**Gait trainer with muscle stimulation and patient hoist**

**Who and why**
- Rehabilitation clinics treating people who can't stand or step alone after a spinal injury or stroke.
- The machine moves both feet through a walking motion and stimulates the leg muscles in time with it. Its hoist carries the patient upright in a harness.

**Patient and motion**
- Patients up to 181 kg; at least 600 mm of lift, from wheelchair seat to standing.
- At least three stride lengths, from 260 mm or less to 410 mm or more, changed without tools.
- 20 full cycles a minute.
- Powered ankles: at least 25° toe down and 20° toe up at mid stride, with 900 N on the ball of one foot.
- Feet no more than 370 mm apart, centre to centre.
- Handlebar height adjustable by 120 mm; it takes 300 N.
- At least ten stimulation channels, up to 140 mA.

**Room and supply**
- Within 2.2 × 1.5 m of floor, under a 2,440 mm ceiling.
- No more than 210 kg in total; staff can reposition it.
- 230 V, 10 A socket. Dry indoor use, wiped down daily.

**Safety**
- Stops within reach of patient and therapist.
- Nothing drops when power fails, and the patient can still be lowered.
- IEC 60601-1; ISO 10535 for the hoist, including 10° of tilt when loaded.

**Business**
- 40 machines a year.
- Works cost up to €30,000 each; tooling up to €15,000 in total.
- Processes and suppliers are open.

The designer's answer:

## What the patient asks of the machine

181 kg is 1,776 N on the hoist. While stepping, one foot carries 900 N, so the harness must carry the remainder of the heaviest patient, 876 N. The ball of the foot lies 130 mm ahead of the ankle, so the ankle drive needs 900 × 0.13 = 117 N m with the foot level. The sole lies 72 mm below the ankle, so toe up the lever grows to as much as 149 mm, or 134 N m. If all 181 kg came onto one ball with the foot level, it would be 231 N m. I ask only a brake to hold that.

## Two machines, one over the other

The stepper stands on the floor and a separate portal hoist straddles it. Lifting loads then stay out of the stepper's light base.

| Question | Chosen | Alternative, and why it loses |
|---|---|---|
| Foot path | One crank, two links, heels on rolling carriages | A powered slide and lift for each foot needs four synchronised axes instead of one |
| Crank drive | Motor low in the nose, belt up a thin tower | A 160 mm motor on the crank axis in place of the 35 mm tower spreads the feet from 330 to about 455 mm |
| Stride change | Pin moved between four sockets | An adjusting slide adds a clamp that must hold every stroke |
| Hoist | Two columns, hooks 265 mm ahead of the lift tubes | One side column has a 579 mm lever: 1,030 N m, or 338 MPa in the same tube, with almost no margin in S355 |

## Crank, tower and stride

The sockets lie at 114.3, 152.4, 190.5 and 228.6 mm, for strides of 229 to 457 mm. At the longest, the carriage travels about 470 mm because its pivot runs below the crank axis. The 738 mm track leaves over 40 mm beyond the carriage at each end.

With the crank level at full stride, the ball of the foot is about 189 mm ahead of the carriage pivot and the pin 834 mm. The pin takes 900 × 189 / 834 = 204 N, which asks 47 N m of the crank. The link's angle and the track's slope add a little elsewhere in the turn, so I count on 50. The gearmotor gives 10 N m continuous and 15 peak. Through 30 and 150 teeth, after losses, that is 45 and 68 N m. The need alternates within each turn, so the peak rating covers it, and its effective value, 50 / √2 = 35 N m, stays within 45. A motor of 5 N m would give only 22 and overheat. Motor heating must still be tested.

The pin is 12 mm alloy steel in hardened bushes. Peak torque at the shortest socket puts 68 / 0.114 = 595 N on it, 10 mm outside the arm: 35 MPa. A magnet retains it. There is no positive lock; instead the knob stands 3 mm clear of the link so that side play can't pull the pin out.

## Ankles that drive, hold and stop

Each servo gives 50 N m, 75 peak. Pulleys of 22 and 56 teeth raise this to about 120 and 180 N m after losses. The link rocks at up to about 33°/s at 20 rev/min; the ankle's 105°/s can keep the foot level.

At 180 N m the belt pulls 180 / 0.0713 = 2.5 kN. A pulley overhung outside one bearing would bend the stub, so an outrigger plate carries a second bearing beyond the belt. Its three posts pass through curved windows in the pulley and serve as end stops. Four M8 screws at 23 N m clamp the slotted servo plate with roughly 4 × 14.4 kN × 0.12 = 6.9 kN of friction.

The servo's 100 N m brake holds about 250 N m at the foot, enough for 181 kg with the foot level. Well toe up, the same weight asks up to 264 N m and would make it slip. Moreover, 231 N m puts 3.2 kN into a belt rated at 3 kN. That is a fault case, but a slack harness is enough to cause it.

## Standing on a thin base

A 1.5 mm steel pan holds welded bulkheads and two 40 × 30 × 1.5 rails directly under the tracks. With 900 N near mid-span, a rail alone sees about 72 MPa at its rivet-nut hole, or 142 with all 181 kg on one foot, against a yield of 235. The 8 mm aluminium deck and the track add reserve.

## Lifting without dropping

Two 2,000 N actuators run in step at 12 mm/s, against 1,776 N plus about 150 N of bow and harness. Their screws lock themselves. Each bow tube, 42.4 × 2.6 in S355, carries 888 × 0.265 = 235 N m: 77 MPa. Acetal sliders in the columns' T-slots take that moment. The cross tube between the bow tubes has the same section and carries more: 888 × 0.35 = 311 N m, or 102 MPa.

A battery feeds the hoist. With no power, a 6 mm key from under each leg winds its actuator down.

## What 40 a year allows

| Pieces | Material | Process and what it asks |
|---|---|---|
| Pan, bulkheads, hoist plates | S235 | Laser, bend, weld; corner reliefs, tabs wide enough to bend |
| Deck, footplates, carriage shells | 5052-H32 | Laser, bend; inside radius equal to thickness |
| Links, cheeks, crank arms | 6061-T6 | Cut from plate, then mill bearing seats; 12 mm leaves a shoulder behind a 9 mm bearing |
| Columns, tracks | 6063-T6 | Extruded; constant section, then sawn and drilled |
| Shafts, crank hubs, ankle posts | C45, stainless 303 | Turned, keyways milled or broached |
| Nose and side covers | ABS | Vacuum formed; 3° draft, round edges |
| Column sliders, track rollers, guide shoes | Acetal | Milled or turned |
| Hoist legs, beam; bow | S235; S355 | Sawn tube, bent tube |
| Harness | Polyester webbing | Cut and box-stitched |

The tooling limit rules out injection moulds for the large covers. Motors, actuators, panel computer, load cells and castors are bought.

## Power, leads and stimulation

A medical 24 V supply gives 62.5 A. All peaks together take 12 + 2 × 21 + 1.9 + 1 + 1.2 = 58 A. Stop buttons at the handlebar and on the base lie in series in one relay. Either cuts all three motor drives and both stimulators, and the brakes close by spring.

Two six-channel stimulators hang behind the screen, each with a floating patient circuit. A fixed sensor in the tower reads a magnet in the crank pulley and times them. A 9 mm cable loops from the deck to each foot unit, and a bight behind the console pays out as the mast rises.

## Building and servicing it

1. Weld the base; build the tower with shaft, pulleys and belt, and bolt it in.
2. Fit deck, tracks and covers, then the electronics tray from below.
3. Key on the opposed cranks; run the complete foot units onto the tracks and plug in their pins.
4. Fit handlebar, stimulators and console.
5. Build the hoist and proof load it.

The tray comes out downward, each side cover has one screw, and hatches under the nose covers reach the motor's lead.

## Check against the brief

| Target | Verdict |
|---|---|
| 181 kg, 600 mm lift | Met: 4,000 N lifts about 1,930, the stroke is 600 mm, and all of it fits under a 2,440 mm ceiling; a bow 25 mm higher would leave only 587 mm. Proof load to be tested |
| Strides | Met: four, 229 to 457 mm, where 260 to 410 is asked; the pin is moved by hand |
| 20 cycles/min | Met: gearing allows 24, and full load takes 35 of the 45 N m continuous; heating to be tested |
| Ankle range | Partly missed: at least 42° down and 25° up with the crank level; at the longest stride the rocking link leaves 27° down at the crank's highest point, but only about 11° up at its lowest. Pulley windows 15° shorter would leave 12° down |
| 900 N at the ankle | Met for stepping: toe up asks as much as 134 of the 180 N m peak. Each foot is loaded for half the turn, so the effective value is at most 134 / √2 = 95 of 120 N m; heating to be tested |
| Foot spacing | Met: 330 of at most 370 mm |
| Handlebar | 138 mm vertically against 120, met; 300 N puts up to 86 MPa in the bar, 50 in the mast tube and 38 in the slide, whose steels yield above 200, met; the knob's grip to be tested |
| Stimulation | 12 channels against ten, met; 140 mA to be tested |
| Floor area | Met: about 1.9 × 1.32 m over castor pedals and stop button, within 2.2 × 1.5 m |
| Ceiling | Met: the padded bow is at 2,378 mm in the stepping position and reaches 2,428 mm |
| 210 kg | Estimated 167 kg with drives and brakes, which leaves 43 kg; the larger ankle pulleys, cheeks and covers will take some of it; to be weighed |
| Repositioning | Rollers and handholds on the stepper, castors on the hoist; effort to be tested |
| 230 V, 10 A | Met: the 1,500 W supply stays within 230 × 10 = 2,300 VA if its efficiency times its power factor is above 0.66 |
| Stops | Partly missed: the handlebar stop is in the patient's reach; the base stop lies 110 mm above the floor under the deck's rear edge, so a therapist beside the crank can't reach it. The hoist has its own stop, 1,547 mm up on the left column |
| Power loss | Met for the hoist, by self-locking screws and the winding key. Open for the stepper: with all 181 kg on one ball, the ankle brake slips toe up until its pulley has 80 teeth, and the crank asks about 20 N m of a gearmotor with 15 peak and no stated brake torque. Gearhead and brake must be specified for that, then tested |
| 10° tilt | Met by the sum below: at 10° and full lift, about 200 N m hold against 143; to be tested |
| IEC 60601-1, rest of ISO 10535 | To be tested |
| Daily wiping | Coated metal and smooth covers; foam and webbing to be tested |
| €30,000; €15,000 tooling | Not costed; sheet work, formed covers and bought drives serve it, but parts, extrusion dies and forming moulds must be priced before release |

The hooks at full lift are 2,351 mm high and 334 mm behind the front wheels' contact when these trail. Legs 100 mm shorter would tip at about 8.5°. As drawn, at 10° the patient's weight acts 2,351 × tan 10° − 334 = 80.5 mm ahead of that contact and tips with 1,776 × 0.0805 = 143 N m. The legs (17 kg), columns (13), beam (6) and actuators (10) alone hold back about 200 N m. The legs now end about 280 mm behind the crank's axis and narrow the therapist's place beside it. Tipping weighs more, but that place is still to be tried. The hoist is used braked on a level floor and isn't wheeled with a patient. The deck's rear edge is 197 mm high, so the transfer from a wheelchair needs a ramp, which isn't in the model yet, or the stepper rolled in afterwards. That procedure is still to be tested.

## What comes next

The model that follows has none of these changes yet. All five must be made before its release.

1. Ball-lock crank pins, which stay in until their button is pressed. Work out the room for their tips behind the bushes, and their hold in the crankshaft's ends, where the keyway leaves only 2.5 mm of steel beside the socket for standing.
2. Ankle pulleys of 80 teeth, with longer belts, larger cheeks and covers, and the cover posts moved clear: 264 N m then pulls 2.6 kN, and the brake holds 360 N m.
3. A third stop in the same series, on a lead at the therapist's hand; work out the lead's way clear of the cranks, and test its reach.
4. Pulley windows 10° longer toe up. With the shin leaning back, the calf shell would then meet the handle behind the servo; work out a handle that clears it.
5. A crank gearmotor whose gearhead and brake are specified to hold 20 N m at its shaft; work out its room in the nose.

design.py (build123d, millimetres) builds the pieces and their assembly, and ends with product, the parts list, where each made piece names the folder of its shop programs. Its other words: bodies: what moves as one, the first standing still; joins: how the copies of a body hold; joints: a tree, each at 0 in the pose drawn; stops: copies that meet at the end of a range; loops: pins that close a linkage; couples: gears, screws, belts and cables; cables: drawn only; order: each copy with the way it comes from, and how far; show: about six seconds of the product at work; carries: the load of its use; yearly: how many are made in a year; spec: the ratings, loads, sizes and flows of such a product; drives: what moves each axis; tools: tool points with their payload; tolerances: datums, sizes and fits that matter, by piece. Part 1 of 6:

FILE: design.py
"""Upright stepping trainer with muscle stimulation, and its portal hoist."""

from contextlib import contextmanager
from functools import cache
from math import asin, atan2, cos, degrees, dist, hypot, pi, radians, sin, sqrt, tan

from build123d import *

# x is the way the patient faces, y the patient's left. Side views are drawn in SIDE: x forward, y up, z to the right.
RIGHT, LEFT = 1, -1
SIDE = Location(Plane.XZ)

# Deck: it falls toward the nose. Places on it are measured along its top face.
DECK_Z, DECK_SLOPE, DECK_T = 108, 4, 8
DECK_REAR, DECK_NOTCH, DECK_NOSE = -1275, -1230, 434
DECK_HALF, DECK_NOSE_HALF, TAPER_X = 262, 218, -300
DECK_SLOT_X, DECK_SLOT_W = 205, 38
DECK_SCREWS = (-1065, -815, -565, 60, 380)  # into the rails, under tracks and covers
LOOP_HOLE = (-720, 45)
HATCH_AT, HATCH = (305, 88), (150, 104)  # under each nose cover, for the motor's lead and the tower's bolts
HANDHOLD_X, HANDHOLD_Y, HANDHOLD_L, HANDHOLD_W = -1236, 178, 110, 32
SCALE_AT, SCALE, SCALE_T, TICKS, TICK_PITCH = (-476, -229), (210, 44), 1, 8, 25.4

# Base pan, with the welded frame inside it
PAN_Z, PAN_T, PAN_REAR, PAN_NOSE, PAN_HALF, PAN_NOSE_HALF = 15, 1.5, -1127, 427, 247, 207
FLOOR_Z = PAN_Z + PAN_T
RAIL_W, RAIL_H, RAIL_WALL, RAIL_REAR, RAIL_NOSE = 40, 30, 1.5, -1110, 400
BULKHEAD_T, BULKHEADS = 3, (-1030, -480, 140)
KEEL_W, KEEL_H, KEEL_WALL, KEEL_BOLTS, KEEL_SLEEVE = 25, 40, 3, (255, 305, 355), (14, 2.5)
FOOT_BLOCK = (50, 50, 8)  # welded against a bulkhead
CORNER_T, CORNER_LEG, CORNER_Z, CORNER_H, CORNER_SCREW, CORNER_PITCH = 3, 28, 43, 36, 18, 22  # angles inside the nose's corners
REAR_ANGLE_Z, REAR_ANGLE_H = 35, 24  # and inside the rear corners, with one screw in each wall
FEET = [(x, s * y) for x, y in ((-1055, 215), (-452, 215), (168, 190)) for s in (1, -1)]
TRAY_X, TRAY, TRAY_T, TRAY_LAP = -175, (610, 340), 2, 20  # the electrics come out downward on it
TRAY_SCREWS = [(TRAY_X + x, s * (TRAY[1] - TRAY_LAP) / 2) for x in (-270, -90, 90, 270) for s in (1, -1)]
WHEEL_X, WHEEL_Y, WHEEL_Z, WHEEL_D, WHEEL_W, WHEEL_BORE, LUG_T = 396, 110, 28, 50, 30, 8.5, 8
STOP_BUTTON_Z, MAINS_X, MAINS_Z = 110, 80, 52
SUPPLY_AT, SUPPLY_SIZE = (-200, 70), (203, 140, 41)
SUPPLY_HOLES = [(x, y) for x in (-75, 75) for y in (-25, 25)]
RELAY_AT, RESISTOR_AT, FUSE_AT, STIM_FUSE_AT, EARTH_AT = (-290, -90), (-150, -90), (-45, 18), (-45, -14), (10, 190)
RELAY_HOLES, RESISTOR_HOLES, FUSE_HOLES = [(-18, 0), (18, 0)], [(-35, 0), (35, 0)], [(-11, 0), (11, 0)]
BOARD_L, BOARD_W, BOARD_T, STANDOFF_H = 100, 80, 1.6, 8
BOARD_HOLES = [(x, y) for x in (-45, 45) for y in (-35, 35)]
BOARD_PLUGS = {"power": (-41, 10), "brake": (-40, -20), "motor": (40, 15), "encoder": (44, -12), "index": (35, -13), "bus in": (7, -34), "bus out": (-7, -34), "holding": (-22, -35)}
BOARD_FUSE, FUSE_PEG, MOTOR_PLUG_PEG = (-28.6, 29.75), 2.4, (6.17, -3.18)  # the pegs of an ATO fuse holder and of a Mega-Fit header
BOARDS_AT = [(50, 80), (-400, -90), (-400, 90)]  # crank, right and left footplate

# Tracks and carriages
TRACK_Y, TRACK_REAR, TRACK_NOSE = 165, -1170, -432
TRACK_HALF, TRACK_FOOT, TRACK_CHANNEL, TRACK_FLOOR, TRACK_LIP, TRACK_H = 38, 32, 24, 6, 9, 20
TRACK_SCREWS = [-505 - 125 * k for k in range(6)]
STOP_L, STOP_H, STOP_SCREWS = 50, 18, [(15, -18), (15, 18)]
CARRIAGE_L, CARRIAGE_HALF, CARRIAGE_H, CARRIAGE_T = 140, 52, 58, 4
ROLLER_X, ROLLER_D, ROLLER_W, WAIST, AXLE_D, AXLE_TAP = 46, 44, 44, (14, 1.5), 14, 14
AXLE_H, AXLE_SPACER = TRACK_FLOOR + ROLLER_D / 2, (12, 0.8)
SHOE_L, SHOE_SCREWS, SHOE_SCREW_H, SHOE_PLAY, SHOE_LIFT = 130, (-25, 25), 12, 0.2, 0.4
PIVOT_H, PIVOT_D, PIVOT_PLAY, PIVOT_TAP, PIVOT_SEAT, PIVOT_FLANGE, BRACKET_L, BRACKET_HALF = 114, 15, 0.06, 18, 4, 1, 110, 50
BRACKET_SCREWS = [(x, y) for x in (-28, 28) for y in (-28, 28)]

# Belts with round teeth, ISO 13050 H5M and H8M, by their pitch
BELTS = {5: (15, 0.57, 1.17), 8: (30, 0.69, 1.53)}  # width, and from the pitch line to the land and to the back
GROOVES, GROOVE_FLANK = {5: (1.6, 2.2, 0.45), 8: (2.63, 3.6, 0.8)}, 6  # a pulley's groove: radius, depth, radius of the tips
MAIN_PITCH, MAIN_TEETH = 5, (30, 150, 259)  # motor pulley, crank pulley, belt
SERVO_PITCH, SERVO_TEETH = 8, (22, 56, 78)
MAIN_BELT_ANGLE, SERVO_BELT_ANGLE = 140, 12  # from the motor to the driven pulley
PULLEY_SPARE, PULLEY_FLANGE, PULLEY_HUB = 2, 1.5, 8
PULLEY_MID = {pitch: PULLEY_HUB + PULLEY_FLANGE + (width + PULLEY_SPARE) / 2 for pitch, (width, *_) in BELTS.items()}
CRANK_PULLEY_T, PULLEY_WINDOW_D, PULLEY_SHRINK = 18, 56, 0.05  # warmed to 150 C, it is shrunk on over its key

# Tower and crank
CRANK = (20, 405)
HEAD_R, TOE_R, TOWER_GAP, TOWER_T, STRIP_T, GUARD_T = 150, 92, 25, 5, 3, 6
TOWER_HALF = TOWER_GAP / 2 + TOWER_T
TOWER_FOOT, TOWER_SPACER = (235, 405), (255, 185)
TOWER_DOWELS = [(300, 70), (50, 537)]  # under the deck and the mast plates
BOSS_R, BOSS_T, BOSS_SCREW_R, BOSS_DOWEL_R, BOSS_DOWEL_TURN = 90, 12, 68, 80, -25
MOTOR_PLATE, MOTOR_PLATE_T, MOTOR_D, MOTOR_L, MOTOR_PCD, GEAR_PILOT = (86, 72), 8, 60, 160, 48, 32
MOTOR_PLATE_SCREWS = [(x, y) for x in (-30, 30) for y in (-26, 26)]
SHAFT_D, KEY_W, KEY_H, KEY_DEPTH, KEY_OVER, KEY_L, PULLEY_KEY_L = 25, 8, 7, 4, 3.3, 32, 18  # DIN 6885
HUB_D, HUB_NOSE, HUB_NECK, HUB_FLANGE, HUB_FLANGE_T, HUB_SCREW_R, HUB_SET_Z = 40, 30, 30.5, 70, 5, 27.5, 34  # steel hub behind each arm
CRANK_IN, CRANK_OUT, HUB_R, TIP_R, CRANK_EDGE, RECESS_D, RECESS_H = 42, 66, 58, 38, 5, 46, 3
SOCKETS = [114.3 + 38.1 * k for k in range(4)]  # strides of 229, 305, 381 and 457
STRIDE_SOCKET = SOCKETS[2]
PIN_D, PIN_TAP, BUSH_D, BUSH_L, MAGNET_HOLE, KEEPER_T = 12, 13, 18, 20, 15.25, 1.5  # bushes DIN 179
KNOB_PLAY = 3  # more than the carriage's play lets the link's eye wander, so that the eye never lifts the pin off its magnet
KEEPER_SCREWS = [(-SOCKETS[-1] + 12, 16), (-SOCKETS[-1] + 12, -16), (-SOCKETS[0] + 24, 0)]
CRANK_TURN = MAIN_BELT_ANGLE - 61 * 360 / MAIN_TEETH[1]
INDEX_R, MAGNET_SEAT, LEADS_R, CLIP_SIZE = 100, (6.1, 3), HEAD_R - 13, (22, 11, 10)

# Nose covers
APRON_T, APRON_REAR, APRON_NOSE, APRON_HALF, DECK_KNOB_X = 3, -55, 192, 190, -140
APRON_SCREWS = [(170, -120), (170, 120)]
SHROUD_T, SHROUD_HALF, SHROUD_REAR = 2, 31, -100
BARREL_X, BARREL_H, BARREL_R, BARREL_IN, BARREL_OUT, BARREL_LIP = 313, 39, 102, 19, 196, 17
BARREL_SCREWS = [(x, BARREL_OUT + 10) for x in (-60, 60)]
BARREL_WALL, COVER_WALL, DRAFT = 2.5, 2.9, 3  # walls as the sheet thins in forming
SERVICE_AT, SERVICE_D, SERVICE_FLANGE = (35, -17), 16, (24, 24, 2)  # the socket under the left cover's vent
VENT_H, VENT_D, VENTS = 55, 6, [(0, 11, 6), (30, 19, 6), (0, 22, 6)]  # rings of holes in a nose cover's end: turn, radius, count

# Mast, handlebar and console
MAST_FOOT, MAST_LEAN, MAST_W, MAST_TOP, MAST_BOLTS = (38, 575), 17, 45, 228, [(-8, 18), (8, 0)]
MAST_TUBE, SLIDE_TUBE, TUBE_WALL, MAST_TUBE_FOOT = 35, 30, 2, -12
MAST_PLUG, MAST_PLUG_TOP, MAST_DOWELS, MAST_DOWEL_SEAT = 30.8, 26, [(-8, 0), (8, 18)], 8  # a solid plug in the tube's foot, dowelled to both mast plates
SLIDE_SHOE, SLIDE_SHOE_T, MAST_RISE, TETHER_L = 30.6, 4, 80, 165  # the slide's foot stops under the cap nut of a rod in the plug
SLIDE_FOOT, SLIDE_TOP, KNOB_H, KNOB_BOSS, KNOB_BOSS_D, KNOB_STUD = 90, 470, 195, 12, 16, 16
BAR_H, BAR_D, BAR_L, GRIP_D, GRIP_L = 385, 25, 480, 35, 185
HORN_T, HORN_IN, HORN_OUT, HORN_FOOT, HORN_WAIST, HORN_TOP = 15, 205, 275, 285, 345, 712  # the crosspiece passes below the hands
HORN_BRACKET_T, HORN_BRACKET_TOP, HORN_SCREWS = 10, 362, [(x, y) for x in (-32, 32) for y in (299, 350)]
HORN_TAB, HORN_TAB_TOP, GUSSET_T, GUSSET_FOOT, GUSSET_TOP = 44, 460, 4, 295, 410
STATION_H, STATION, STATION_BASE, STATION_WALL, STATION_SCREWS = 422, (68, 68, 53), 27, 2.5, [(-20, -27), (20, 27)]  # the stop button at the handlebar
HORN_X = -SLIDE_TUBE / 2 - BAR_D - HORN_BRACKET_T
BAR_AT = (-(SLIDE_TUBE + BAR_D) / 2, BAR_H)
WRAP_W, WRAP_H, NECK = 50, 640, 4  # the webbing lies in a neck of the horn
POST_X, CONSOLE_Z, CONSOLE_SWIVEL, CONSOLE_TILT = -33, 1135, -38, 7
CONSOLE, SCREEN, SCREEN_Y, SCREEN_T, GASKET_T, VESA_Z = (410, 350, 45), (338, 270), 14, 3, 1.5, 26
VESA = [(x, y) for x in (-37.5, 37.5) for y in (-37.5, 37.5)]  # VESA 75
HOLDER_T, STIM_X, STIM, STIM_WALL, STIM_BOSS, STIM_SINK = 5, 112, (90, 150, 32), 2.5, 9, 1.5
STIM_SCREWS, STIM_PILLAR_D = [(0, -60), (0, 60)], 10
STIM_BOARD, STIM_BOARD_HOLES = (78, 142), [(x, y) for x in (-34, 34) for y in (-64, 64)]
STIM_PORTS, STIM_SOCKET_IN = {"supply": (22, 2), "patient": (-18, 6)}, 3  # place and pairs of poles of the sockets, whose mouths lie just inside the wall
SOCKET_H, SOCKET_L, SOCKET_PEG, SOCKET_RAMP = 7.4, 9.9, 4.6, (3, 0.8)  # Micro-Fit 3.0, 43045: the pegs and the latch's ramp are measured from the mouth
SOCKET_PEGS = {"supply": (0,), "patient": (-5.35, 5.35)}
STIM_PORT_Z = STIM[2] - STIM_WALL - STIM_BOSS - BOARD_T - SOCKET_H / 2
STIM_PEGS = [(STIM_PORTS[name][0] + x, STIM[1] / 2 - STIM_SOCKET_IN - SOCKET_PEG) for name, pegs in SOCKET_PEGS.items() for x in pegs]  # the sockets snap into these holes
PLUG_NOSE, PLUG_L, PLUG_TAIL, LEAD_D = 7, 28, 18, {"supply": 4, "patient": 5}
LATCH_W, LATCH_T, LATCH_GAP, LATCH_L = 4, 1, 1.2, 12  # its far end is pressed outside the case
STYLUS_D, STYLUS_L, STYLUS_CORD, STYLUS_AT = 10, 140, (3, 10), (102, 94, 602)

# Foot unit: drawn about its pivot on the carriage, with the covers' top edge along x
EYE, BEAM_TILT, ANKLE = (834, -113), -17, (100, 142)
LINK_IN, CHEEK_T, UNIT_W = 68, 12, 170
LINK_OUT = LINK_IN + CHEEK_T
CHEEK_IN = LINK_OUT + UNIT_W
CHEEK_OUT = CHEEK_IN + CHEEK_T
CHEEK = [(-5, 0, 58), (*ANKLE, 88), (-91, 216, 14), (-75, 45, 30)]
COVER_H, COVER_GAP, POST_AT, POST_D, POST_TAP = 60, 0.1, (25, 117), 12, 14  # the screw stands a little off the middle, clear of the ankle pulley
BACK_X, BACK_T, BACK_FOOT, BACK_SCREWS, GLAND_H = -90, 10, 45, (70, 200), 170
HANDLE_FOOT, HANDLE_TOP, HANDLE_HALF, HANDLE_BAR = 232, 282, 105, 12
HOOD_T, HOOD_TOP, HOOD_X, HOOD_FOOT, TIE = 2, 226, -8, 60, 16
TIES = [(-50, HOOD_TOP - HOOD_T - TIE / 2), (HOOD_X - HOOD_T - TIE / 2, 173)]
SERVO_D, SERVO_L, SERVO_PCD, SERVO_PLATE, SERVO_PLATE_T, SERVO_HUB = 65, 240, 48, (72, 112), 6, 51
SERVO_PLATE_SCREWS = [(x, y) for x in (-14, 14) for y in (-45, 45)]
SERVO_PLATE_THREAD = 8  # cap screws of class 8.8 at 23 N m: their grip holds the plate against the belt's pull
BELT_PLANE, ANKLE_PULLEY_T = SERVO_HUB - PULLEY_MID[SERVO_PITCH], 33  # outside the cheek
OUTRIGGER_T, OUTRIGGER_GAP = 10, 45  # a plate with a second bearing, so that the belt pulls between two
STOP_POST_R, STOP_POST_D, STOP_POST_PLAY, SPIGOT, STOP_POST_TAP = 42, 16, 1, (12, 4.5), 18  # its posts pass through the pulley, and end the footplate's swing
SENSOR, SENSOR_SCREWS = (54, 26, 10), [(-21, 0), (21, 0)]  # it reads the footplate's angle from a magnet in the idle stub
BADGE_AT, BADGE, BADGE_T = (-435, -4), (86, 80), 1
PLATE_T, PLATE_HALF, PLATE_DROP, PLATE_HEEL, PLATE_TOE, SOLE_T = 4, 77, 76, -62, 220, 5
PLATE_TURN = {side: SERVO_BELT_ANGLE - grooves * 360 / SERVO_TEETH[1] for side, grooves in ((RIGHT, 7), (LEFT, 4))}
PLATE_RANGE = (-60, 10)  # on the link, which leans 1 to 33 degrees at the middle of the longest stride: at least 27 toe down, but only 11 toe up at the crank's lowest point
STUB_D, DRIVE_STUB_D, STUB_FLANGE, STUB_FLANGE_T, STUB_PILOT, STUB_SCREW_R, STAY_TAP = 15, 25, 58, 6, 16, 22, 15
STRAP_T = 3
STRAPS = {"Toe strap": ((135, -48), -10, 40, 55, 45), "Instep strap": ((48, -42), -38, 40, 95, 50), "Heel strap": ((-25, -45), 90, 36, 35, 25)}  # screw, lean, width, rise, radius; a tab with hooks closes each
STAY_W, STAY_T, STAY_L, STAY_SCREWS, NYLON_T = 25, 4, 275, (213, 257), 2
STAY_TURN, STAY_SWING, STAY_STOP_R = {RIGHT: -12, LEFT: 18}, 25, 34
BLOCK_Y = sum(STAY_SCREWS) / 2
BLOCK, SHELL_T, SHELL_FOOT, SHELL_H, CUFF_R, CUFF_FLAT, CUFF_T, CUFF_FOOT, CUFF_H = (62, 74, 13), 3, 190, 155, 45, 20, 8, 285, 70
CUFF_STRAP_T, CUFF_STRAP_W, CUFF_RIVETS = 2, 38, [(CUFF_FOOT + CUFF_H / 2, x) for x in (-10, 10)]

# Hoist frame
COLUMN_X, COLUMN_Y, COLUMN_L, COLUMN_W, COLUMN_H, COLUMN_WALL = -1005, 515, 80, 60, 1680, 2.5
GROOVE_X, GUIDE_GROOVE = 22, (8, 2.5)  # two grooves a side; the hip bracket's tongues run in the rear ones
PORTS, PORT_D, WIRE_WAY, SLOT_MOUTH, SLOT_W, SLOT_LIP, SLOT_FLOOR = (-25, 16), 8.5, -5, 12, 26, 36, 26
CASTOR_H, CASTOR_D, CASTOR_W, CASTOR_TRAIL = 128, 100, 32, 36
CASTOR_IN = (62, 35)  # from the legs' ends: the front castors stand as far ahead of the hooks as the plugs allow
LEG_REAR, LEG_NOSE, LEG_W, LEG_H, LEG_WALL, PLUG_T, PLUG_GRIP = -1410, -260, 80, 120, 2.5, 5, 0.08
FOOT_T, FOOT_SCREW_X, CAP_T, GROMMET_D = 8, 104, 6, 12
BACKING_W, LEG_PLATE_T, BEAM_PLATE_T, CASTOR_PLATE_T, PLUG_WELDS = 70, 8, 10, 12, [(x, y) for x in (-5, 48) for y in (-24, 24)]  # plates welded inside the tubes
COLUMN_Z = CASTOR_H + LEG_H + FOOT_T
BEAM_Z, BEAM_W, BEAM_H, BEAM_WALL, BEAM_HALF = COLUMN_Z + COLUMN_H + CAP_T, 80, 100, 2, 547
HIP_Z, HIP_T, HIP_KNOB_X, HIP_OUT, HIP_REAR, HIP_BAR, HIP_ARM = {RIGHT: 1310, LEFT: 1205}, 20, 8, 62, -125, 13, 215
HIP_PLAY, FINGER_GAP = 0.4, 25  # ISO 13854: the lift's sleeve passes through the bracket with a finger's room all round
HIP_KNOB_D, HIP_STUD = 40, 40
BOX_Z, BOX_T, BOX_BACK_T, BOX_POSTS, BOX_POST_L, BOX_POST_STUD = 1432, 1.5, 3, (-148, 148), 115, 14
BOX = (96, 335, BOX_BACK_T + BOX_POST_L + BOX_T)
BOX_SEAM = 38  # the back is a tray, so that the cover's legs are shorter than it is wide
BATTERY_Y, BATTERY = -80, (84, 120, 112)  # a case round two 12 V blocks of 79 x 56 x 99, their terminals and the fuse
CONTROLLER_Y, CONTROLLER, BOX_TAPS = 72, (80, 104, 48), [(x, y) for x in (-28, 28) for y in (-40, 40)]
HOIST_STOP_AT, HAND_LEAD_AT, DISPLAY_LEAD_AT, CHARGER_AT = (0, 115), (28, 70), (28, 16), (-25, 30)
SWITCHES, SWITCH_CUT, SWITCH_BEHIND = {"lower": (-18, 66), "raise": (18, 66)}, (19.2, 13), 12.5
SWITCH_GUARD, SWITCH_PIVOT = (25, 19, 8), 1  # a collar stands higher than the rocker, so that only a fingertip works it
DISPLAY_Z, DISPLAY, DISPLAY_SCREWS, AERIAL_AT, AERIAL = 1835, (190, 95, 45), (-38, 38), (50, 12), (11, 40)
AERIAL_STUD = 6  # it screws into the display

# Lift
LIFT_X, LIFT_RANGE = 75, [-550, 50]  # from a wheelchair's seat up to where the padded bow stands just under a ceiling of 2440
ACTUATOR_D, ACTUATOR_L, ROD_D, ROD_L, PIN_Z, ROD_PIN_L = 35, 1394, 25, 790, 2220, 50  # each actuator's tube stands on the column's foot
SPINDLE_PILOT, SPINDLE_HEX, SPINDLE_HEX_L, ACTUATOR_SCREWS = 12, 10, 15, [(-12.5, 0), (12.5, 0)]  # its screw's end goes down into the gear motor
GEAR_HEAD, LIFT_MOTOR_D, LIFT_MOTOR_L, LIFT_MOTOR_DROP = (48, 60, 62), 63, 185, 36  # which lies inside the leg
WINDER_HEX, KEY_HOLE = 6, 10  # from under the leg, a key winds each actuator down by hand
BOW_D, BOW_WALL, BOW_FOOT, BOW_TOP, BOW_R, BOW_REACH = 42.4, 2.6, 1508, 2340, 100, 305
SLEEVE_HALF, SLEEVE_FRONT, SLEEVE_REAR, SLEEVE_H, SLEEVE_SCREWS, SLIDER_SCREWS = 26, 30, 33, 300, (48, 268), (16, 70, 230, 280)
SLIDER_BORE = (10, 4.5)  # the screws' heads lie well under the face that runs in the column
LIFT_BUSH_L, LIFT_BUSH_RIM = 32, (48, 4)  # in the sleeve, under the tube's end; its rim shows below
TUBE_FOOT, HIP_MOUTH = BOW_FOOT + LIFT_BUSH_L, LIFT_X + SLEEVE_FRONT + FINGER_GAP + 3
HIP_NOSE = HIP_MOUTH + HIP_BAR
HOOK_X, HOOK_Y, HOOK_Z, HOOK_LEAN, HOOK_LUG_T = -665, 165, 2301, 5, 8
PAD_D, PAD_HALF, PAD_MOUTH, PAD_COVER_T = 68, 330, 32, 4

# Harness, by heights below the hanger's pin. Its webbing is polyester of 15 kN; every fixed end is lapped by one and a half widths or more, and box-stitched.
WEB_T, WEB_W, LAP, LAP_GAP, WEB_BAR_R = 1, 50, 80, 0.1, 3
PLY = WEB_T + LAP_GAP
CELL_EYE, LINK_TOP, LINK_L, CARABINER_L, CARABINER_R, RING_BAR = -58, -60, 55, 95, 18, -235
BUCKLE_AT, RISER_LEAN, RISER_TAIL = (14, -290), 12, 220
LOCK_BAR, NOSE_BAR, TAB_BAR, TAB_LEAN, TAB = (0, -18), (PLY, -34), (9, -43), 15, (38, 80)  # in the buckle, from its top bar: lifting the nose lets the riser run
WAIST_X, WAIST_Z, WAIST_H, WAIST_DEPTH, WAIST_HALF, WAIST_R, WAIST_T = HOOK_X - PLY / 2, 1350, 145, 116, 180, 85, 5
BANDS, TAIL_W, TAIL_L, HIP_TAB_L = (4, 70), 70, 400, 90
ADJUSTER, ADJUSTER_BAR, ADJUSTER_Z = (10, 65, 74), 33, -987
LEG_STRAP_FOOT, LEG_TAIL = -1220, 200

# Mains inlet, stop button and earth terminal, by their data sheets
INLET_W, INLET_H, INLET_T, INLET_CUT_W, INLET_CUT_H, INLET_CUT_R, INLET_BEHIND = 31, 51.5, 3, 27.5, 47.5, 2, 24
INLET_Y, INLET_FUSE_Y, INLET_SWITCH_Y, INLET_TILT, INLET_TAB, INLET_TAB_L = -13.5, 0.3, 14, 9, 4.8, 8
BUTTON_D, BUTTON_COLLAR, BUTTON_COLLAR_H, BUTTON_HEAD, BUTTON_HEAD_H, BUTTON_RISE, BUTTON_TRAVEL = 22, 29.5, 11, 40, 19, 39, 5
BUTTON_PANEL, BUTTON_BODY, BUTTON_NUT, BUTTON_NUT_H, BUTTON_DEEP, BUTTON_BLOCK, BUTTON_SCREW = 2, 13, 29, 6, 47, (10, 38), 5.5
TERMINAL_HOLE, TERMINAL_B, TERMINAL_T, TERMINAL_END, TERMINAL_TUBE, TERMINAL_INNER, TERMINAL_BARREL = 4.3, 8, 1.6, 14, 4.2, 2.6, 7

CLEAR = {3: 3.4, 4: 4.5, 5: 5.5, 6: 6.6, 8: 9, 10: 11}
COARSE = {3: 0.5, 4: 0.7, 5: 0.8, 6: 1, 8: 1.25, 10: 1.5, 12: 1.75}
BEARINGS = {"6000": (10, 26, 8), "6001": (12, 28, 8), "6002": (15, 32, 9), "6805": (25, 37, 7), "6905": (25, 42, 9)}
END_PLAY, FLOAT, WASHER_T, EARTH_WASHER_T = 0.5, 0.2, 1, 0.5
SEATS = {"6001": (28.04, 8, 24), "6002": (32, 9, 28), "6805": (37, 7, 33), "6905": (42, 9 + 2 * FLOAT, 36)}  # bore, depth, shoulder; 6001 is bonded, and the tower's width takes up FLOAT
RIVET_NUTS, RIVET_HEAD = {5: (7, 9.8, 5.5), 6: (9, 11.2, 6.5)}, 0.5  # hole, depth when set, length of thread
UP, DOWN = (Align.CENTER, Align.CENTER, Align.MIN), (Align.CENTER, Align.CENTER, Align.MAX)
FLIP = Rot(180, 0, 0)


# Outlines


def polar(r, angle, about=(0, 0)):
    return about[0] + r * cos(radians(angle)), about[1] + r * sin(radians(angle))


def ring_of(r, count, first=0, about=(0, 0)):
    return [polar(r, first + k * 360 / count, about) for k in range(count)]


def carried(frame, x, y):
    """A point of a frame, in the plane that the frame lies in."""
    p = (frame * Pos(x, y)).position
    return p.X, p.Y


def course(circles, closed=True, grow=0):
    """Tangents and arcs past circles (x, y, r): r > 0 turns left, r < 0 right, no r is a corner; grow moves it to the right."""
    cs = [(c[0], c[1], (c[2] if len(c) > 2 else 0) + grow) for c in circles]
    pairs = list(zip(cs, cs[1:] + cs[:1] if closed else cs[1:]))
    ways = [atan2(b[1] - a[1], b[0] - a[0]) - asin((b[2] - a[2]) / dist(a[:2], b[:2])) for a, b in pairs]
    on = lambda c, w: (c[0] + c[2] * sin(w), c[1] - c[2] * cos(w), 0)
    edges = []
    for k, ((a, b), w) in enumerate(zip(pairs, ways)):
        edges.append(Edge.make_line(on(a, w), on(b, w)))
        if b[2] and (closed or k < len(pairs) - 1):
            after = ways[(k + 1) % len(ways)]
            turn = (after - w) % (2 * pi) if b[2] > 0 else -((w - after) % (2 * pi))
            edges.append(Edge.make_three_point_arc(on(b, w), on(b, w + turn / 2), on(b, after)))
    return edges


def filled(edges):
    face = Face(Wire(edges))
    return face if face.normal_at().Z > 0 else -face


def around(*circles, grow=0):
    return filled(course(circles, grow=grow))


def corner_circles(corners):
    """Corners (x, y, r) of a polygon, as the circles that round them."""
    circles = []
    for a, p, b in zip(corners[-1:] + corners[:-1], corners, corners[1:] + corners[:1]):
        if len(p) < 3:
            circles.append(p)
            continue
        u, v = (Vector(q[0] - p[0], q[1] - p[1]).normalized() for q in (a, b))
        centre = Vector(p[0], p[1]) + (u + v) * (p[2] / abs(u.cross(v).Z))
        circles.append((centre.X, centre.Y, p[2] if v.cross(u).Z > 0 else -p[2]))
    return circles


def rounded(*corners):
    return around(*corner_circles(list(corners)))


def mirrored(half):
    """The corners of an outline that is symmetric about x."""
    return half + [(x, -y, *r) for x, y, *r in half[::-1]]


def band(circles, t):
    """A strip of thickness t along an open course."""
    right, left = course(circles, False, t / 2), course(circles, False, -t / 2)
    return filled([*right, *left, Edge.make_line(right[0] @ 0, left[0] @ 0), Edge.make_line(right[-1] @ 1, left[-1] @ 1)])


def channel(half, base, tip, t, r):
    """A U of sheet, by its outside: half its width, the height of its base and of its legs' tips. r is the inner radius."""
    x, y = half - t / 2, base + (t / 2 if tip > base else -t / 2)
    return band(corner_circles([(-x, tip), (-x, y, r + t / 2), (x, y, r + t / 2), (x, tip)]), t)


def hoop(half_x, half_y, r, t, gap=1):
    """A strip round a rounded rectangle, by its middle line; its ends meet on +x."""
    return band(corner_circles([(half_x, gap / 2), (half_x, half_y, r), (-half_x, half_y, r), (-half_x, -half_y, r), (half_x, -half_y, r), (half_x, -gap / 2)]), t)


def coil(half_x, half_y, r, t, sides):
    """A strip wound round a rounded rectangle, by its middle line: it starts on +x, and from its fifth side on it lies on itself."""
    ply = t + LAP_GAP
    reach = [(half_x, half_y)[k % 2] + ply * (k // 4) for k in range(sides)]
    corners = [(*carried(Rot(0, 0, 90 * k), reach[k], reach[k + 1]), r + ply * (k // 4)) for k in range(sides - 1)]
    end = carried(Rot(0, 0, 90 * (sides - 1)), reach[-1], (half_y, half_x)[(sides - 1) % 2] - r)
    return band(corner_circles([(half_x, r - half_y), *corners, end]), t)


# Features


def top(z):
    return Pos(0, 0, z)


def facing(origin, normal, x_dir):
    return Location(Plane(origin=origin, x_dir=x_dir, z_dir=normal))


def holes(on, points, d, depth, sink=0, lead=0):
    """Holes down into the plane on; sink is the size of a countersunk screw, lead a chamfer at the mouth."""
    mouth = 1.12 * sink if sink else d / 2 + lead
    with Locations(*[on * Pos(x, y) for x, y in points]):
        Cylinder(d / 2, depth, align=DOWN, mode=Mode.SUBTRACT)
        if mouth > d / 2:
            Cone(d / 2, mouth, mouth - d / 2, align=DOWN, mode=Mode.SUBTRACT)


def bearing_seat(on, name):
    """The seat of a ball bearing, with its lead-in, and the hole through its shoulder."""
    bore, depth, shoulder = SEATS[name]
    holes(on, [(0, 0)], shoulder, 2 * depth)
    holes(on, [(0, 0)], bore, depth, lead=0.5)


def window(on, length, width, r, depth):
    with BuildSketch(Plane(on)) as opening:
        if 2 * r < width:
            RectangleRounded(length, width, r)
        else:
            SlotOverall(length, width)
    extrude(opening.sketch, -depth, mode=Mode.SUBTRACT)


def keyseat(z, r, width, depth, length, turn=0):
    window(Rot(0, 0, turn) * facing((r, 0, z), (1, 0, 0), (0, 0, 1)), length, width, width, depth)


def keyway(bore, width, over):
    with Locations(((bore / 2 + over) / 2, 0)):
        Box(bore / 2 + over, width, 200, mode=Mode.SUBTRACT)


def turned(*profile, mode=Mode.ADD):
    """A body of revolution about z from points (r, z)."""
    with BuildSketch(Plane.XZ) as section:
        add(rounded(*profile))
    revolve(section.sketch, Axis.Z, mode=mode)


def box_section(w, h, wall):
    with BuildSketch() as section:
        RectangleRounded(w, h, 1.5 * wall)
        RectangleRounded(w - 2 * wall, h - 2 * wall, 0.5 * wall, mode=Mode.SUBTRACT)
    return section.sketch


def tube(d, bore, length, edge=0):
    with BuildPart() as piece:
        Cylinder(d / 2, length, align=UP)
        Cylinder(bore / 2, length, align=UP, mode=Mode.SUBTRACT)
        if edge:
            chamfer(piece.edges().filter_by(GeomType.CIRCLE), edge)
    return piece.part


def strip(section, width):
    with BuildPart() as piece:
        extrude(section, width / 2, both=True)
    return piece.part


# Places that follow from the sizes


def pitch_r(pitch, teeth):
    return teeth * pitch / (2 * pi)


def belt_centres(pitch, small, large, belt):
    r1, r2, c = pitch_r(pitch, small), pitch_r(pitch, large), belt * pitch / 3
    for _ in range(30):
        a = asin((r2 - r1) / c)
        c = (belt * pitch - r1 * (pi - 2 * a) - r2 * (pi + 2 * a)) / (2 * cos(a))
    return c


def under_deck(x, depth=DECK_T):
    return DECK_Z - depth / cos(radians(DECK_SLOPE)) - x * tan(radians(DECK_SLOPE))


def crank_pin(side):
    return polar(-side * STRIDE_SOCKET, CRANK_TURN, CRANK)


def carriage_place(side):
    """How far along the deck the link holds the carriage."""
    x, y = carried(DECK_SIDE.inverse(), *crank_pin(side))
    return x - sqrt(hypot(*EYE) ** 2 - (y - PIVOT_H) ** 2)


def foot_frame(side):
    (x, y), (px, py) = carried(DECK_SIDE, carriage_place(side), PIVOT_H), crank_pin(side)
    return SIDE * Pos(x, y) * Rot(0, 0, degrees(atan2(py - y, px - x) - atan2(EYE[1], EYE[0])))


DECK = Pos(0, 0, DECK_Z) * Rot(0, DECK_SLOPE, 0)
DECK_SIDE = Pos(0, DECK_Z) * Rot(0, 0, -DECK_SLOPE)
MOTOR = polar(-belt_centres(MAIN_PITCH, *MAIN_TEETH), MAIN_BELT_ANGLE, CRANK)
MOTOR_FRAME = Pos(*MOTOR) * Rot(0, 0, MAIN_BELT_ANGLE)
TOWER_FLARE = degrees(asin((HEAD_R - TOE_R) / belt_centres(MAIN_PITCH, *MAIN_TEETH)))
MAST = Pos(*MAST_FOOT) * Rot(0, 0, MAST_LEAN)
MAST_HUB = carried(MAST.inverse(), *CRANK)
KNOB_WAY = Rot(0, 0, -45) * facing((0, 0, KNOB_H), (1, 0, 0), (0, 1, 0))  # the knob presses on the slide's corner
SLIDE_CORNER = sqrt(2) * SLIDE_TUBE / 2 - (sqrt(2) - 1) * 1.5 * TUBE_WALL
KNOB_SEAT = SLIDE_CORNER + 1
BOSS_SCREWS = ring_of(BOSS_SCREW_R, 4, 0, CRANK)
BOSS_DOWELS = ring_of(BOSS_DOWEL_R, 2, BOSS_DOWEL_TURN, CRANK)
HUB_SCREWS = ring_of(HUB_SCREW_R, 6, 30)
SERVO = polar(-belt_centres(SERVO_PITCH, *SERVO_TEETH), SERVO_BELT_ANGLE, ANKLE)
SERVO_FRAME = Pos(*SERVO) * Rot(0, 0, SERVO_BELT_ANGLE)
SERVO_HOLES = ring_of(SERVO_PCD / 2, 4, 45)
STOP_POSTS, STUB_SCREWS = ring_of(STOP_POST_R, 3, SERVO_BELT_ANGLE, ANKLE), ring_of(STUB_SCREW_R, 6)
BEAM = Pos(*EYE) * Rot(0, 0, BEAM_TILT)
CHEEK_SCREWS = [(BACK_X - BACK_T / 2, y) for y in BACK_SCREWS] + TIES
PAN_SKIN = 2 * PAN_T  # from the floor's edge to the outside of a wall
NOSE_WALL = Pos(TAPER_X, PAN_HALF) * Rot(0, 0, degrees(atan2(PAN_NOSE_HALF - PAN_HALF, PAN_NOSE - TAPER_X)))
NOSE_TAPER = NOSE_WALL.orientation.Z
CORNERS = [Rot(turn, 0, 0) * Pos(PAN_NOSE + PAN_T, PAN_NOSE_HALF + PAN_T * tan(radians(45 + NOSE_TAPER / 2)), z) for turn, z in ((0, CORNER_Z), (180, -CORNER_Z))]
CORNER_SCREWS = [facing((0, -CORNER_SCREW, 0), (1, 0, 0), (0, 1, 0)), *[Rot(0, 0, NOSE_TAPER) * facing((-CORNER_SCREW, 0, s * CORNER_PITCH / 2), (0, 1, 0), (1, 0, 0)) for s in (1, -1)]]
REAR_CORNERS = [Rot(turn, 0, 0) * Pos(PAN_REAR - PAN_T, PAN_HALF + PAN_T, z) for turn, z in ((0, REAR_ANGLE_Z), (180, -REAR_ANGLE_Z))]
REAR_SCREWS = [facing((0, -CORNER_SCREW, 0), (-1, 0, 0), (0, 1, 0)), facing((CORNER_SCREW, 0, 0), (0, 1, 0), (1, 0, 0))]
PAN_SCREWS = [corner * screw * top(PAN_T) for corners, screws in ((CORNERS, CORNER_SCREWS), (REAR_CORNERS, REAR_SCREWS)) for corner in corners for screw in screws]
INLET = NOSE_WALL * facing((MAINS_X - TAPER_X, PAN_SKIN, MAINS_Z), (0, 1, 0), (0, 0, 1))
STOP_BUTTON = facing((PAN_REAR - PAN_SKIN, 0, STOP_BUTTON_Z), (-1, 0, 0), (0, 1, 0))
HAND_LEAD, DISPLAY_LEAD, CHARGER = (facing((x, BOX[1] / 2, z), (0, 1, 0), (1, 0, 0)) for x, z in (HAND_LEAD_AT, DISPLAY_LEAD_AT, CHARGER_AT))  # in the control box's top
KEEL_Z = FLOOR_Z + KEEL_H / 2


# Base


def moved(points, to):
    return [(x + to[0], y + to[1]) for x, y in points]


@cache
def make_base_pan():
    corners = mirrored([(PAN_REAR, -PAN_HALF), (TAPER_X, -PAN_HALF), (PAN_NOSE, -PAN_NOSE_HALF)])
    wall = band([(-5, PAN_T / 2), (0, PAN_SKIN, 1.5 * PAN_T), (1.5 * PAN_T, 200)], PAN_T)
    with BuildPart() as pan:
        with BuildSketch(Plane.XY.offset(PAN_Z)):
            add(rounded(*corners))
        extrude(amount=PAN_T)
        holes(top(FLOOR_Z), corners, 2 * PAN_T, PAN_T)  # corner reliefs
        for a, b in zip(corners, corners[1:] + corners[:1]):
            along = (Vector(*b) - Vector(*a)).normalized()
            end = Plane(Vector(*b, PAN_Z) - along * PAN_T, x_dir=(along.Y, -along.X, 0), z_dir=-along)
            extrude(end * wall, dist(a, b) - 2 * PAN_T)
        split(bisect_by=Plane(DECK * top(-DECK_T - 1)), keep=Keep.BOTTOM)
        holes(top(FLOOR_Z), FEET, CLEAR[6], PAN_T)
        holes(top(FLOOR_Z), [EARTH_AT], CLEAR[4], PAN_T)
        holes(top(FLOOR_Z), TRAY_SCREWS, 5.4, PAN_T)  # self-clinching nuts M4
        window(Pos(TRAY_X, 0, FLOOR_Z), *[size - 2 * TRAY_LAP for size in TRAY], 8, PAN_T)
        for s in (1, -1):
            window(Pos(WHEEL_X, s * WHEEL_Y, FLOOR_Z), WHEEL_D - 4, WHEEL_W + 1, 0.4, PAN_T)
        for screw in PAN_SCREWS:
            holes(screw, [(0, 0)], CLEAR[4], PAN_T)
        holes(STOP_BUTTON, [(0, 0)], 22.3, PAN_T)
        window(INLET, INLET_CUT_W, INLET_CUT_H, INLET_CUT_R, PAN_T)
    return pan.part


@cache
def make_corner_angle():
    half = CORNER_T / 2
    bend = (-half, -half * tan(radians(45 + NOSE_TAPER / 2)))
    with BuildPart() as angle:
        extrude(band(corner_circles([(-half, -CORNER_LEG), (*bend, CORNER_T + half), polar(half - CORNER_LEG, NOSE_TAPER, bend)]), CORNER_T), CORNER_H / 2, both=True)
        for screw in CORNER_SCREWS:
            holes(screw, [(0, 0)], 4, CORNER_T)
    return angle.part


@cache
def make_rear_angle():
    half = CORNER_T / 2
    with BuildPart() as angle:
        extrude(band(corner_circles([(half, -CORNER_LEG), (half, -half, CORNER_T + half), (CORNER_LEG, -half)]), CORNER_T), REAR_ANGLE_H / 2, both=True)
        for screw in REAR_SCREWS:
            holes(screw, [(0, 0)], 4, CORNER_T)
    return angle.part


UNIT_SCREWS = moved(SUPPLY_HOLES, SUPPLY_AT) + moved(RELAY_HOLES, RELAY_AT) + moved(RESISTOR_HOLES, RESISTOR_AT) + moved(FUSE_HOLES, FUSE_AT) + moved(FUSE_HOLES, STIM_FUSE_AT)


@cache
def make_service_tray():
    with BuildPart() as tray:
        with BuildSketch():
            with Locations((TRAY_X, 0)):
                RectangleRounded(*TRAY, 12)
        extrude(amount=TRAY_T)
        holes(top(TRAY_T), TRAY_SCREWS + UNIT_SCREWS, CLEAR[4], TRAY_T)
        holes(top(TRAY_T), [p for at in BOARDS_AT for p in moved(BOARD_HOLES, at)], 4.2, TRAY_T)  # self-clinching standoffs M3
        for k in range(8):  # vents beside the supply
            window(Pos(SUPPLY_AT[0] - 105 + 30 * k, -30, TRAY_T) * Rot(0, 0, 90), 50, 6, 3, TRAY_T)
    return tray.part


def tapped_plate(length, width, t, thread):
    with BuildPart() as plate:
        with BuildSketch():
            RectangleRounded(length, width, 4)
        extrude(amount=t)
        holes(top(t), [(0, 0)], thread, t)
    return plate.part


@cache
def make_foot_block():
    return tapped_plate(*FOOT_BLOCK, 6)


@cache
def make_base_rail():
    with BuildPart() as rail:
        extrude(Plane.YZ.offset(RAIL_REAR) * box_section(RAIL_W, RAIL_H, RAIL_WALL), RAIL_NOSE - RAIL_REAR)
        holes(top(RAIL_H / 2), [(x, 0) for x in DECK_SCREWS], RIVET_NUTS[6][0], RAIL_WALL, lead=RIVET_HEAD)
    return rail.part


def bulkhead(x, way=(100, 40)):
    front = x + BULKHEAD_T
    half = PAN_HALF + min(0, (front - TAPER_X) * (PAN_NOSE_HALF - PAN_HALF) / (PAN_NOSE - TAPER_X))
    high, seat = under_deck(front) - 2, under_deck(front, DECK_T + RAIL_H)
    with BuildPart() as plate:
        with BuildSketch():
            add(rounded((-half, FLOOR_Z, 5), (half, FLOOR_Z, 5), (half, high, 3), (-half, high, 3)))
            with Locations((-TRACK_Y, seat), (TRACK_Y, seat)):
                Rectangle(RAIL_W + 0.6, RAIL_H + 2, align=(Align.CENTER, Align.MIN), mode=Mode.SUBTRACT)
            with Locations((-75, 50), (75, 50)):
                SlotOverall(*way, mode=Mode.SUBTRACT)  # cable ways
        extrude(amount=BULKHEAD_T)
    return plate.part


@cache
def make_rear_bulkhead():
    return bulkhead(BULKHEADS[0])


@cache
def make_middle_bulkhead():
    return bulkhead(BULKHEADS[1])


@cache
def make_front_bulkhead():
    return bulkhead(BULKHEADS[2], (80, 30))


@cache
def make_keel():
    start = BULKHEADS[2] + BULKHEAD_T
    with BuildPart() as keel:
        extrude(Plane.YZ.offset(start) * box_section(KEEL_W, KEEL_H, KEEL_WALL), PAN_NOSE - start)
        holes(SIDE * top(KEEL_W / 2), [(x, 0) for x in KEEL_BOLTS], KEEL_SLEEVE[0] + 0.25, KEEL_W)
    return keel.part


@cache
def make_keel_sleeve():
    d, wall = KEEL_SLEEVE
    return tube(d, d - 2 * wall, KEEL_W)


@cache
def make_roller_lug():
    floor = FLOOR_Z - WHEEL_Z
    with BuildPart() as lug:
        extrude(rounded((29, floor), (18, 14, 10), (-18, 14, 10), (-29, floor)), LUG_T)
        holes(top(LUG_T), [(0, 0)], 8.4, LUG_T)
    return lug.part


@cache
def make_transport_roller():
    return tube(WHEEL_D, WHEEL_BORE, WHEEL_W, 1)


@cache
def make_deck():
    with BuildPart() as deck:
        with BuildSketch(Plane.XY.offset(-DECK_T)):
            add(rounded(*mirrored([(DECK_NOTCH, -70, 20), (DECK_REAR, -100, 25), (DECK_REAR, -DECK_HALF, 45), (TAPER_X, -DECK_HALF, 400), (DECK_NOSE, -DECK_NOSE_HALF, 10),
                                   (DECK_NOSE, -DECK_SLOT_W / 2, 3), (DECK_SLOT_X, -DECK_SLOT_W / 2, 6)])))
            with Locations((HANDHOLD_X, -HANDHOLD_Y), (HANDHOLD_X, HANDHOLD_Y)):
                SlotOverall(HANDHOLD_L, HANDHOLD_W, rotation=90, mode=Mode.SUBTRACT)
        extrude(amount=DECK_T)
        for s in (1, -1):
            holes(top(0), [(x, s * TRACK_Y) for x in DECK_SCREWS], CLEAR[6], DECK_T, sink=6)
            holes(top(0), [(x, s * TRACK_Y) for x in TRACK_SCREWS], 6, DECK_T)
            holes(top(0), moved(STOP_SCREWS, (TRACK_NOSE, s * TRACK_Y)), 5, DECK_T)
            holes(top(0), [(BARREL_X + x, s * y) for x, y in BARREL_SCREWS], 4, DECK_T)
            holes(top(0), [(LOOP_HOLE[0], s * LOOP_HOLE[1])], 20, DECK_T)
            window(Pos(HATCH_AT[0], s * HATCH_AT[1]), *HATCH, 15, DECK_T)
        holes(top(0), APRON_SCREWS, 4, DECK_T)
        holes(top(0), [(DECK_KNOB_X, 0)], 6, DECK_T)
    return deck.part


TICK_XS = [TICK_PITCH * (k - (TICKS - 1) / 2) for k in range(TICKS)]
TICK = (1, 16)


@cache
def make_deck_scale():
    with BuildPart() as plate:
        with BuildSketch():
            RectangleRounded(*SCALE, 3)
        extrude(amount=SCALE_T)
        with Locations(*[(x, 0, SCALE_T) for x in TICK_XS]):
            Box(*TICK, 0.3, align=DOWN, mode=Mode.SUBTRACT)
    return plate.part


def track_profile():
    half = [(TRACK_FOOT, 0), (TRACK_FOOT, TRACK_LIP), (TRACK_HALF, TRACK_LIP, 1), (TRACK_HALF, TRACK_H, 5), (TRACK_CHANNEL, TRACK_H, 5), (TRACK_CHANNEL, TRACK_FLOOR, 1)]
    return half + [(-y, z, *r) for y, z, *r in half[::-1]]


@cache
def make_track():
    with BuildPart() as track:
        extrude(Plane.YZ.offset(TRACK_REAR) * rounded(*track_profile()), TRACK_NOSE - TRACK_REAR)
        holes(top(TRACK_FLOOR), [(x, 0) for x in TRACK_SCREWS], CLEAR[6], TRACK_FLOOR, sink=6)
    return track.part


@cache
def make_track_stop():
    with BuildPart() as stop:
        extrude(rounded(*mirrored([(0, -TRACK_HALF), (STOP_L, -TRACK_HALF, 36)])), STOP_H)
        holes(top(STOP_H), STOP_SCREWS, CLEAR[5], STOP_H, sink=5)
    return stop.part

@cache
def make_apron():
    with BuildPart() as apron:
        extrude(rounded(*mirrored([(DECK_KNOB_X - 24, -24, 22), (APRON_REAR, -SHROUD_HALF - 3, 5), (APRON_REAR, -APRON_HALF, 15), (APRON_NOSE, -APRON_HALF - 20, 5)])), APRON_T)
        holes(top(APRON_T), APRON_SCREWS, CLEAR[4], APRON_T)
        holes(top(APRON_T), [(DECK_KNOB_X, 0)], CLEAR[6], APRON_T)
    return apron.part


@cache
def make_tower_shroud():
    barrel = (BARREL_X, BARREL_H)
    with BuildPart() as shroud:
        extrude(Plane.YZ.offset(SHROUD_REAR) * channel(SHROUD_HALF, APRON_T, 150, SHROUD_T, SHROUD_T), BARREL_X - SHROUD_REAR)
        with BuildSketch(Plane.XZ):
            add(rounded((SHROUD_REAR, 0), (APRON_NOSE, 0), (APRON_NOSE, 14), (BARREL_X, 14), polar(BARREL_R + 10, 100, barrel), (SHROUD_REAR, 45, 3)))
            with Locations(barrel):
                Circle(BARREL_R + 6, mode=Mode.SUBTRACT)
        extrude(amount=SHROUD_HALF, both=True, mode=Mode.INTERSECT)
        with BuildSketch(Plane.XY.offset(APRON_T)):
            add(rounded(*mirrored([(DECK_KNOB_X - 22, -22, 20), (SHROUD_REAR, -22)])))
        extrude(amount=SHROUD_T)
        holes(top(APRON_T + SHROUD_T), [(DECK_KNOB_X, 0)], CLEAR[6], SHROUD_T)
    return shroud.part


BARREL_END = Pos(0, BARREL_OUT, BARREL_WALL) * Rot(DRAFT - 90, 0, 0)


def barrel_body(inset, start):
    """The nose cover's hump, inset from the outside; it runs from y = start to its rounded end."""
    r, foot = BARREL_R - inset, BARREL_WALL - inset
    spread = (r + (BARREL_H - foot) * sin(radians(DRAFT))) / cos(radians(DRAFT))
    with BuildPart() as body:
        with BuildSketch(Plane.XZ.offset(-start)):
            add(around((-spread, foot), (spread, foot), (0, BARREL_H, r)))
        extrude(amount=start - BARREL_OUT - 20)
        end = Plane(BARREL_END * top(-inset))
        split(bisect_by=end, keep=Keep.BOTTOM)
        fillet([e for e in body.faces().sort_by(Axis.Y)[-1].edges() if e.center().Z > foot + 1], 25 - inset)
    return body.part


@cache
def make_nose_cover():
    with BuildPart() as cover:
        with Locations((0, BARREL_IN)):
            Box(2 * (BARREL_R + BARREL_LIP), BARREL_OUT + BARREL_LIP - BARREL_IN + 3, BARREL_WALL, align=(Align.CENTER, Align.MIN, Align.MIN))
        add(barrel_body(0, BARREL_IN))
        add(barrel_body(BARREL_WALL, BARREL_IN - 5), mode=Mode.SUBTRACT)
        holes(top(BARREL_WALL), BARREL_SCREWS, CLEAR[4], BARREL_WALL)
        holes(BARREL_END * Pos(0, -VENT_H), [(0, 0), *[p for turn, r, count in VENTS for p in ring_of(r, count, turn)]], VENT_D, BARREL_WALL)
    return cover.part


@cache
def make_left_nose_cover():
    with BuildPart() as cover:
        add(make_nose_cover())
        holes(BARREL_END, [SERVICE_AT], SERVICE_D, BARREL_WALL)
    return cover.part


# Tower and crank


@cache
def make_tower_plate():
    clear = -MAST_TUBE / 2 - 1
    with BuildPart() as plate:
        with BuildSketch():
            add(around((*CRANK, HEAD_R), (*MOTOR, TOE_R)))
            add(rounded((TOWER_FOOT[0], FLOOR_Z + 2, 5), (TOWER_FOOT[1], FLOOR_Z + 2, 5), (TOWER_FOOT[1], MOTOR[1]), (TOWER_FOOT[0], MOTOR[1])))
            add(MAST * rounded((-145, -45), (clear, -45), (clear, 48, 3), (-92, 48, 25)))  # the ear, where the console's cable goes in
        extrude(amount=TOWER_T)
        face = top(TOWER_T)
        holes(face, [CRANK], 37, TOWER_T)
        holes(face, [MOTOR], 58, TOWER_T)
        holes(face, BOSS_SCREWS, 5, TOWER_T)
        holes(face, BOSS_DOWELS, 6, TOWER_T)
        holes(face, TOWER_DOWELS, 8, TOWER_T)
        holes(MOTOR_FRAME * face, MOTOR_PLATE_SCREWS, 5, TOWER_T)
        holes(face, [(x, KEEL_Z) for x in KEEL_BOLTS], CLEAR[8], TOWER_T)
        holes(face, [TOWER_SPACER], CLEAR[6], TOWER_T)
    return plate.part


def post(d, length, thread, depth):
    """A round spacer, tapped at both ends."""
    with BuildPart() as piece:
        turned((0, 0), (d / 2 - 0.5, 0), (d / 2, 0.5), (d / 2, length - 0.5), (d / 2 - 0.5, length), (0, length))
        holes(top(length), [(0, 0)], thread, depth)
        holes(FLIP, [(0, 0)], thread, depth)
    return piece.part


@cache
def make_tower_spacer():
    return post(16, TOWER_GAP, 6, TOWER_GAP)


def tangent_end(centre, r, angle, run):
    """Where a strip ends that leaves a circle at that angle, run further anticlockwise."""
    return polar(run, angle + 90, polar(r, angle, centre))


@cache
def make_front_strip():
    head, toe = HEAD_R - STRIP_T / 2, TOE_R - STRIP_T / 2
    return strip(band([tangent_end(MOTOR, toe, -28, -8), (*MOTOR, toe), (*CRANK, head), tangent_end(CRANK, head, 66, 8)], STRIP_T), TOWER_GAP)


@cache
def make_rear_strip():
    head = HEAD_R - STRIP_T / 2
    return strip(band([tangent_end(CRANK, head, 142, -8), (*CRANK, head), tangent_end(CRANK, head, MAIN_BELT_ANGLE + 90 + TOWER_FLARE, 295)], STRIP_T), TOWER_GAP)


@cache
def make_nose_guard():
    r = TOE_R + GUARD_T / 2
    return strip(band([tangent_end(MOTOR, r, -25, -8), (*MOTOR, r), tangent_end(MOTOR, r, MAIN_BELT_ANGLE - 90 - TOWER_FLARE, 70)], GUARD_T), 2 * TOWER_HALF)


def mast_plate():
    half = MAST_W / 2
    neck = (-half - 40, MAST_HUB[1] + sqrt((BOSS_R + 40.1) ** 2 - (half + 40 + MAST_HUB[0]) ** 2), -40)
    with BuildPart() as plate:
        extrude(around((*MAST_HUB, BOSS_R), (half - 3, MAST_TOP - 3, 3), (3 - half, MAST_TOP - 3, 3), neck), BOSS_T)
        bearing_seat(FLIP * Pos(MAST_HUB[0], -MAST_HUB[1]), "6905")
        holes(MAST.inverse() * top(BOSS_T), BOSS_SCREWS, CLEAR[5], BOSS_T)
        holes(MAST.inverse() * top(BOSS_T), BOSS_DOWELS, 6, BOSS_T)
        holes(top(BOSS_T), MAST_BOLTS, CLEAR[6], BOSS_T)
        holes(top(MAST_DOWEL_SEAT), MAST_DOWELS, 8, MAST_DOWEL_SEAT)
    return plate.part


@cache
def make_right_mast_plate():
    with BuildPart() as plate:
        add(mast_plate())
        holes(top(BOSS_T), [(MAST_W / 2, KNOB_H)], 30, BOSS_T)  # round the knob's boss
    return plate.part


def other_hand(piece):
    with BuildPart() as twin:
        add(piece)
        mirror(about=Plane.XY, mode=Mode.REPLACE)
    return twin.part


@cache
def make_left_mast_plate():
    return other_hand(mast_plate())


def slotted_plate(size, t, slots, slot_screw, screws):
    """A gear motor's plate, which slides to tighten the belt."""
    with BuildPart() as plate:
        with BuildSketch():
            RectangleRounded(*size, 12)
            with Locations(*slots):
                SlotOverall(slot_screw + 6, slot_screw + 1, mode=Mode.SUBTRACT)
        extrude(amount=t)
        holes(top(t), [(0, 0)], GEAR_PILOT + 0.2, t)
        holes(top(t), screws, CLEAR[5], t, sink=5)
    return plate.part


@cache
def make_motor_plate():
    return slotted_plate(MOTOR_PLATE, MOTOR_PLATE_T, MOTOR_PLATE_SCREWS, 5, ring_of(MOTOR_PCD / 2, 4))


CLIP_Z, CLIP_GROOVE = CRANK_OUT - RECESS_H, (23.9, 1.3)  # DIN 471, 25 x 1.2
HUB_KEY_Z = CLIP_Z - 1.2 - KEY_L / 2
CRANK_KEYS = [(0, 0, PULLEY_KEY_L), (HUB_KEY_Z, 0, KEY_L), (-HUB_KEY_Z, 180, KEY_L)]  # place, turn, length


@cache
def make_crankshaft():
    r, (root, groove) = SHAFT_D / 2, CLIP_GROOVE
    end = [(r, CLIP_Z), (root / 2, CLIP_Z), (root / 2, CLIP_Z + groove), (r, CLIP_Z + groove), (r, CRANK_OUT - 0.5), (r - 0.5, CRANK_OUT), (0, CRANK_OUT)]
    with BuildPart() as shaft:
        turned(*mirrored(end[::-1])[::-1])
        for end_face in (top(CRANK_OUT), FLIP * top(CRANK_OUT)):  # the sockets for standing, with their magnets
            holes(end_face, [(0, 0)], PIN_D, BUSH_L + 3, lead=0.5)
        for z, turn, length in CRANK_KEYS:
            keyseat(z, r, KEY_W, KEY_DEPTH, length, turn)
    return shaft.part


PULLEY_WINDOWS = ring_of(70, 6, 30)


def tip_r(pitch, teeth):
    return pitch_r(pitch, teeth) - BELTS[pitch][1]


def groove_circles(pitch, teeth):
    """Tip, groove and tip of each of a pulley's grooves; their tangents are the flanks and the lands."""
    (groove, depth, tip), r = GROOVES[pitch], tip_r(pitch, teeth)
    half = degrees(asin((groove + tip + (depth - groove - tip) * sin(radians(GROOVE_FLANK))) / cos(radians(GROOVE_FLANK)) / (r - tip)))
    return [(*polar(at, k * 360 / teeth + turn), radius) for k in range(teeth) for at, turn, radius in ((r - tip, -half, tip), (r - depth + groove, 0, -groove), (r - tip, half, tip))]


@cache
def make_crank_pulley():
    face, t = top(CRANK_PULLEY_T), CRANK_PULLEY_T
    with BuildPart() as pulley:
        extrude(around(*groove_circles(MAIN_PITCH, MAIN_TEETH[1])), t)
        holes(face, PULLEY_WINDOWS, PULLEY_WINDOW_D, t)
        holes(face, [(0, 0)], SHAFT_D - PULLEY_SHRINK, t, lead=0.5)
        keyway(SHAFT_D, KEY_W, KEY_OVER)
        holes(face, [(INDEX_R, 0)], *MAGNET_SEAT)
    return pulley.part


BEARING_IN = TOWER_HALF + FLOAT
BEARING_OUT = BEARING_IN + BEARINGS["6905"][2]


@cache
def make_pulley_spacer():
    return tube(30, SHAFT_D + 0.2, BEARING_IN - CRANK_PULLEY_T / 2, 0.3)
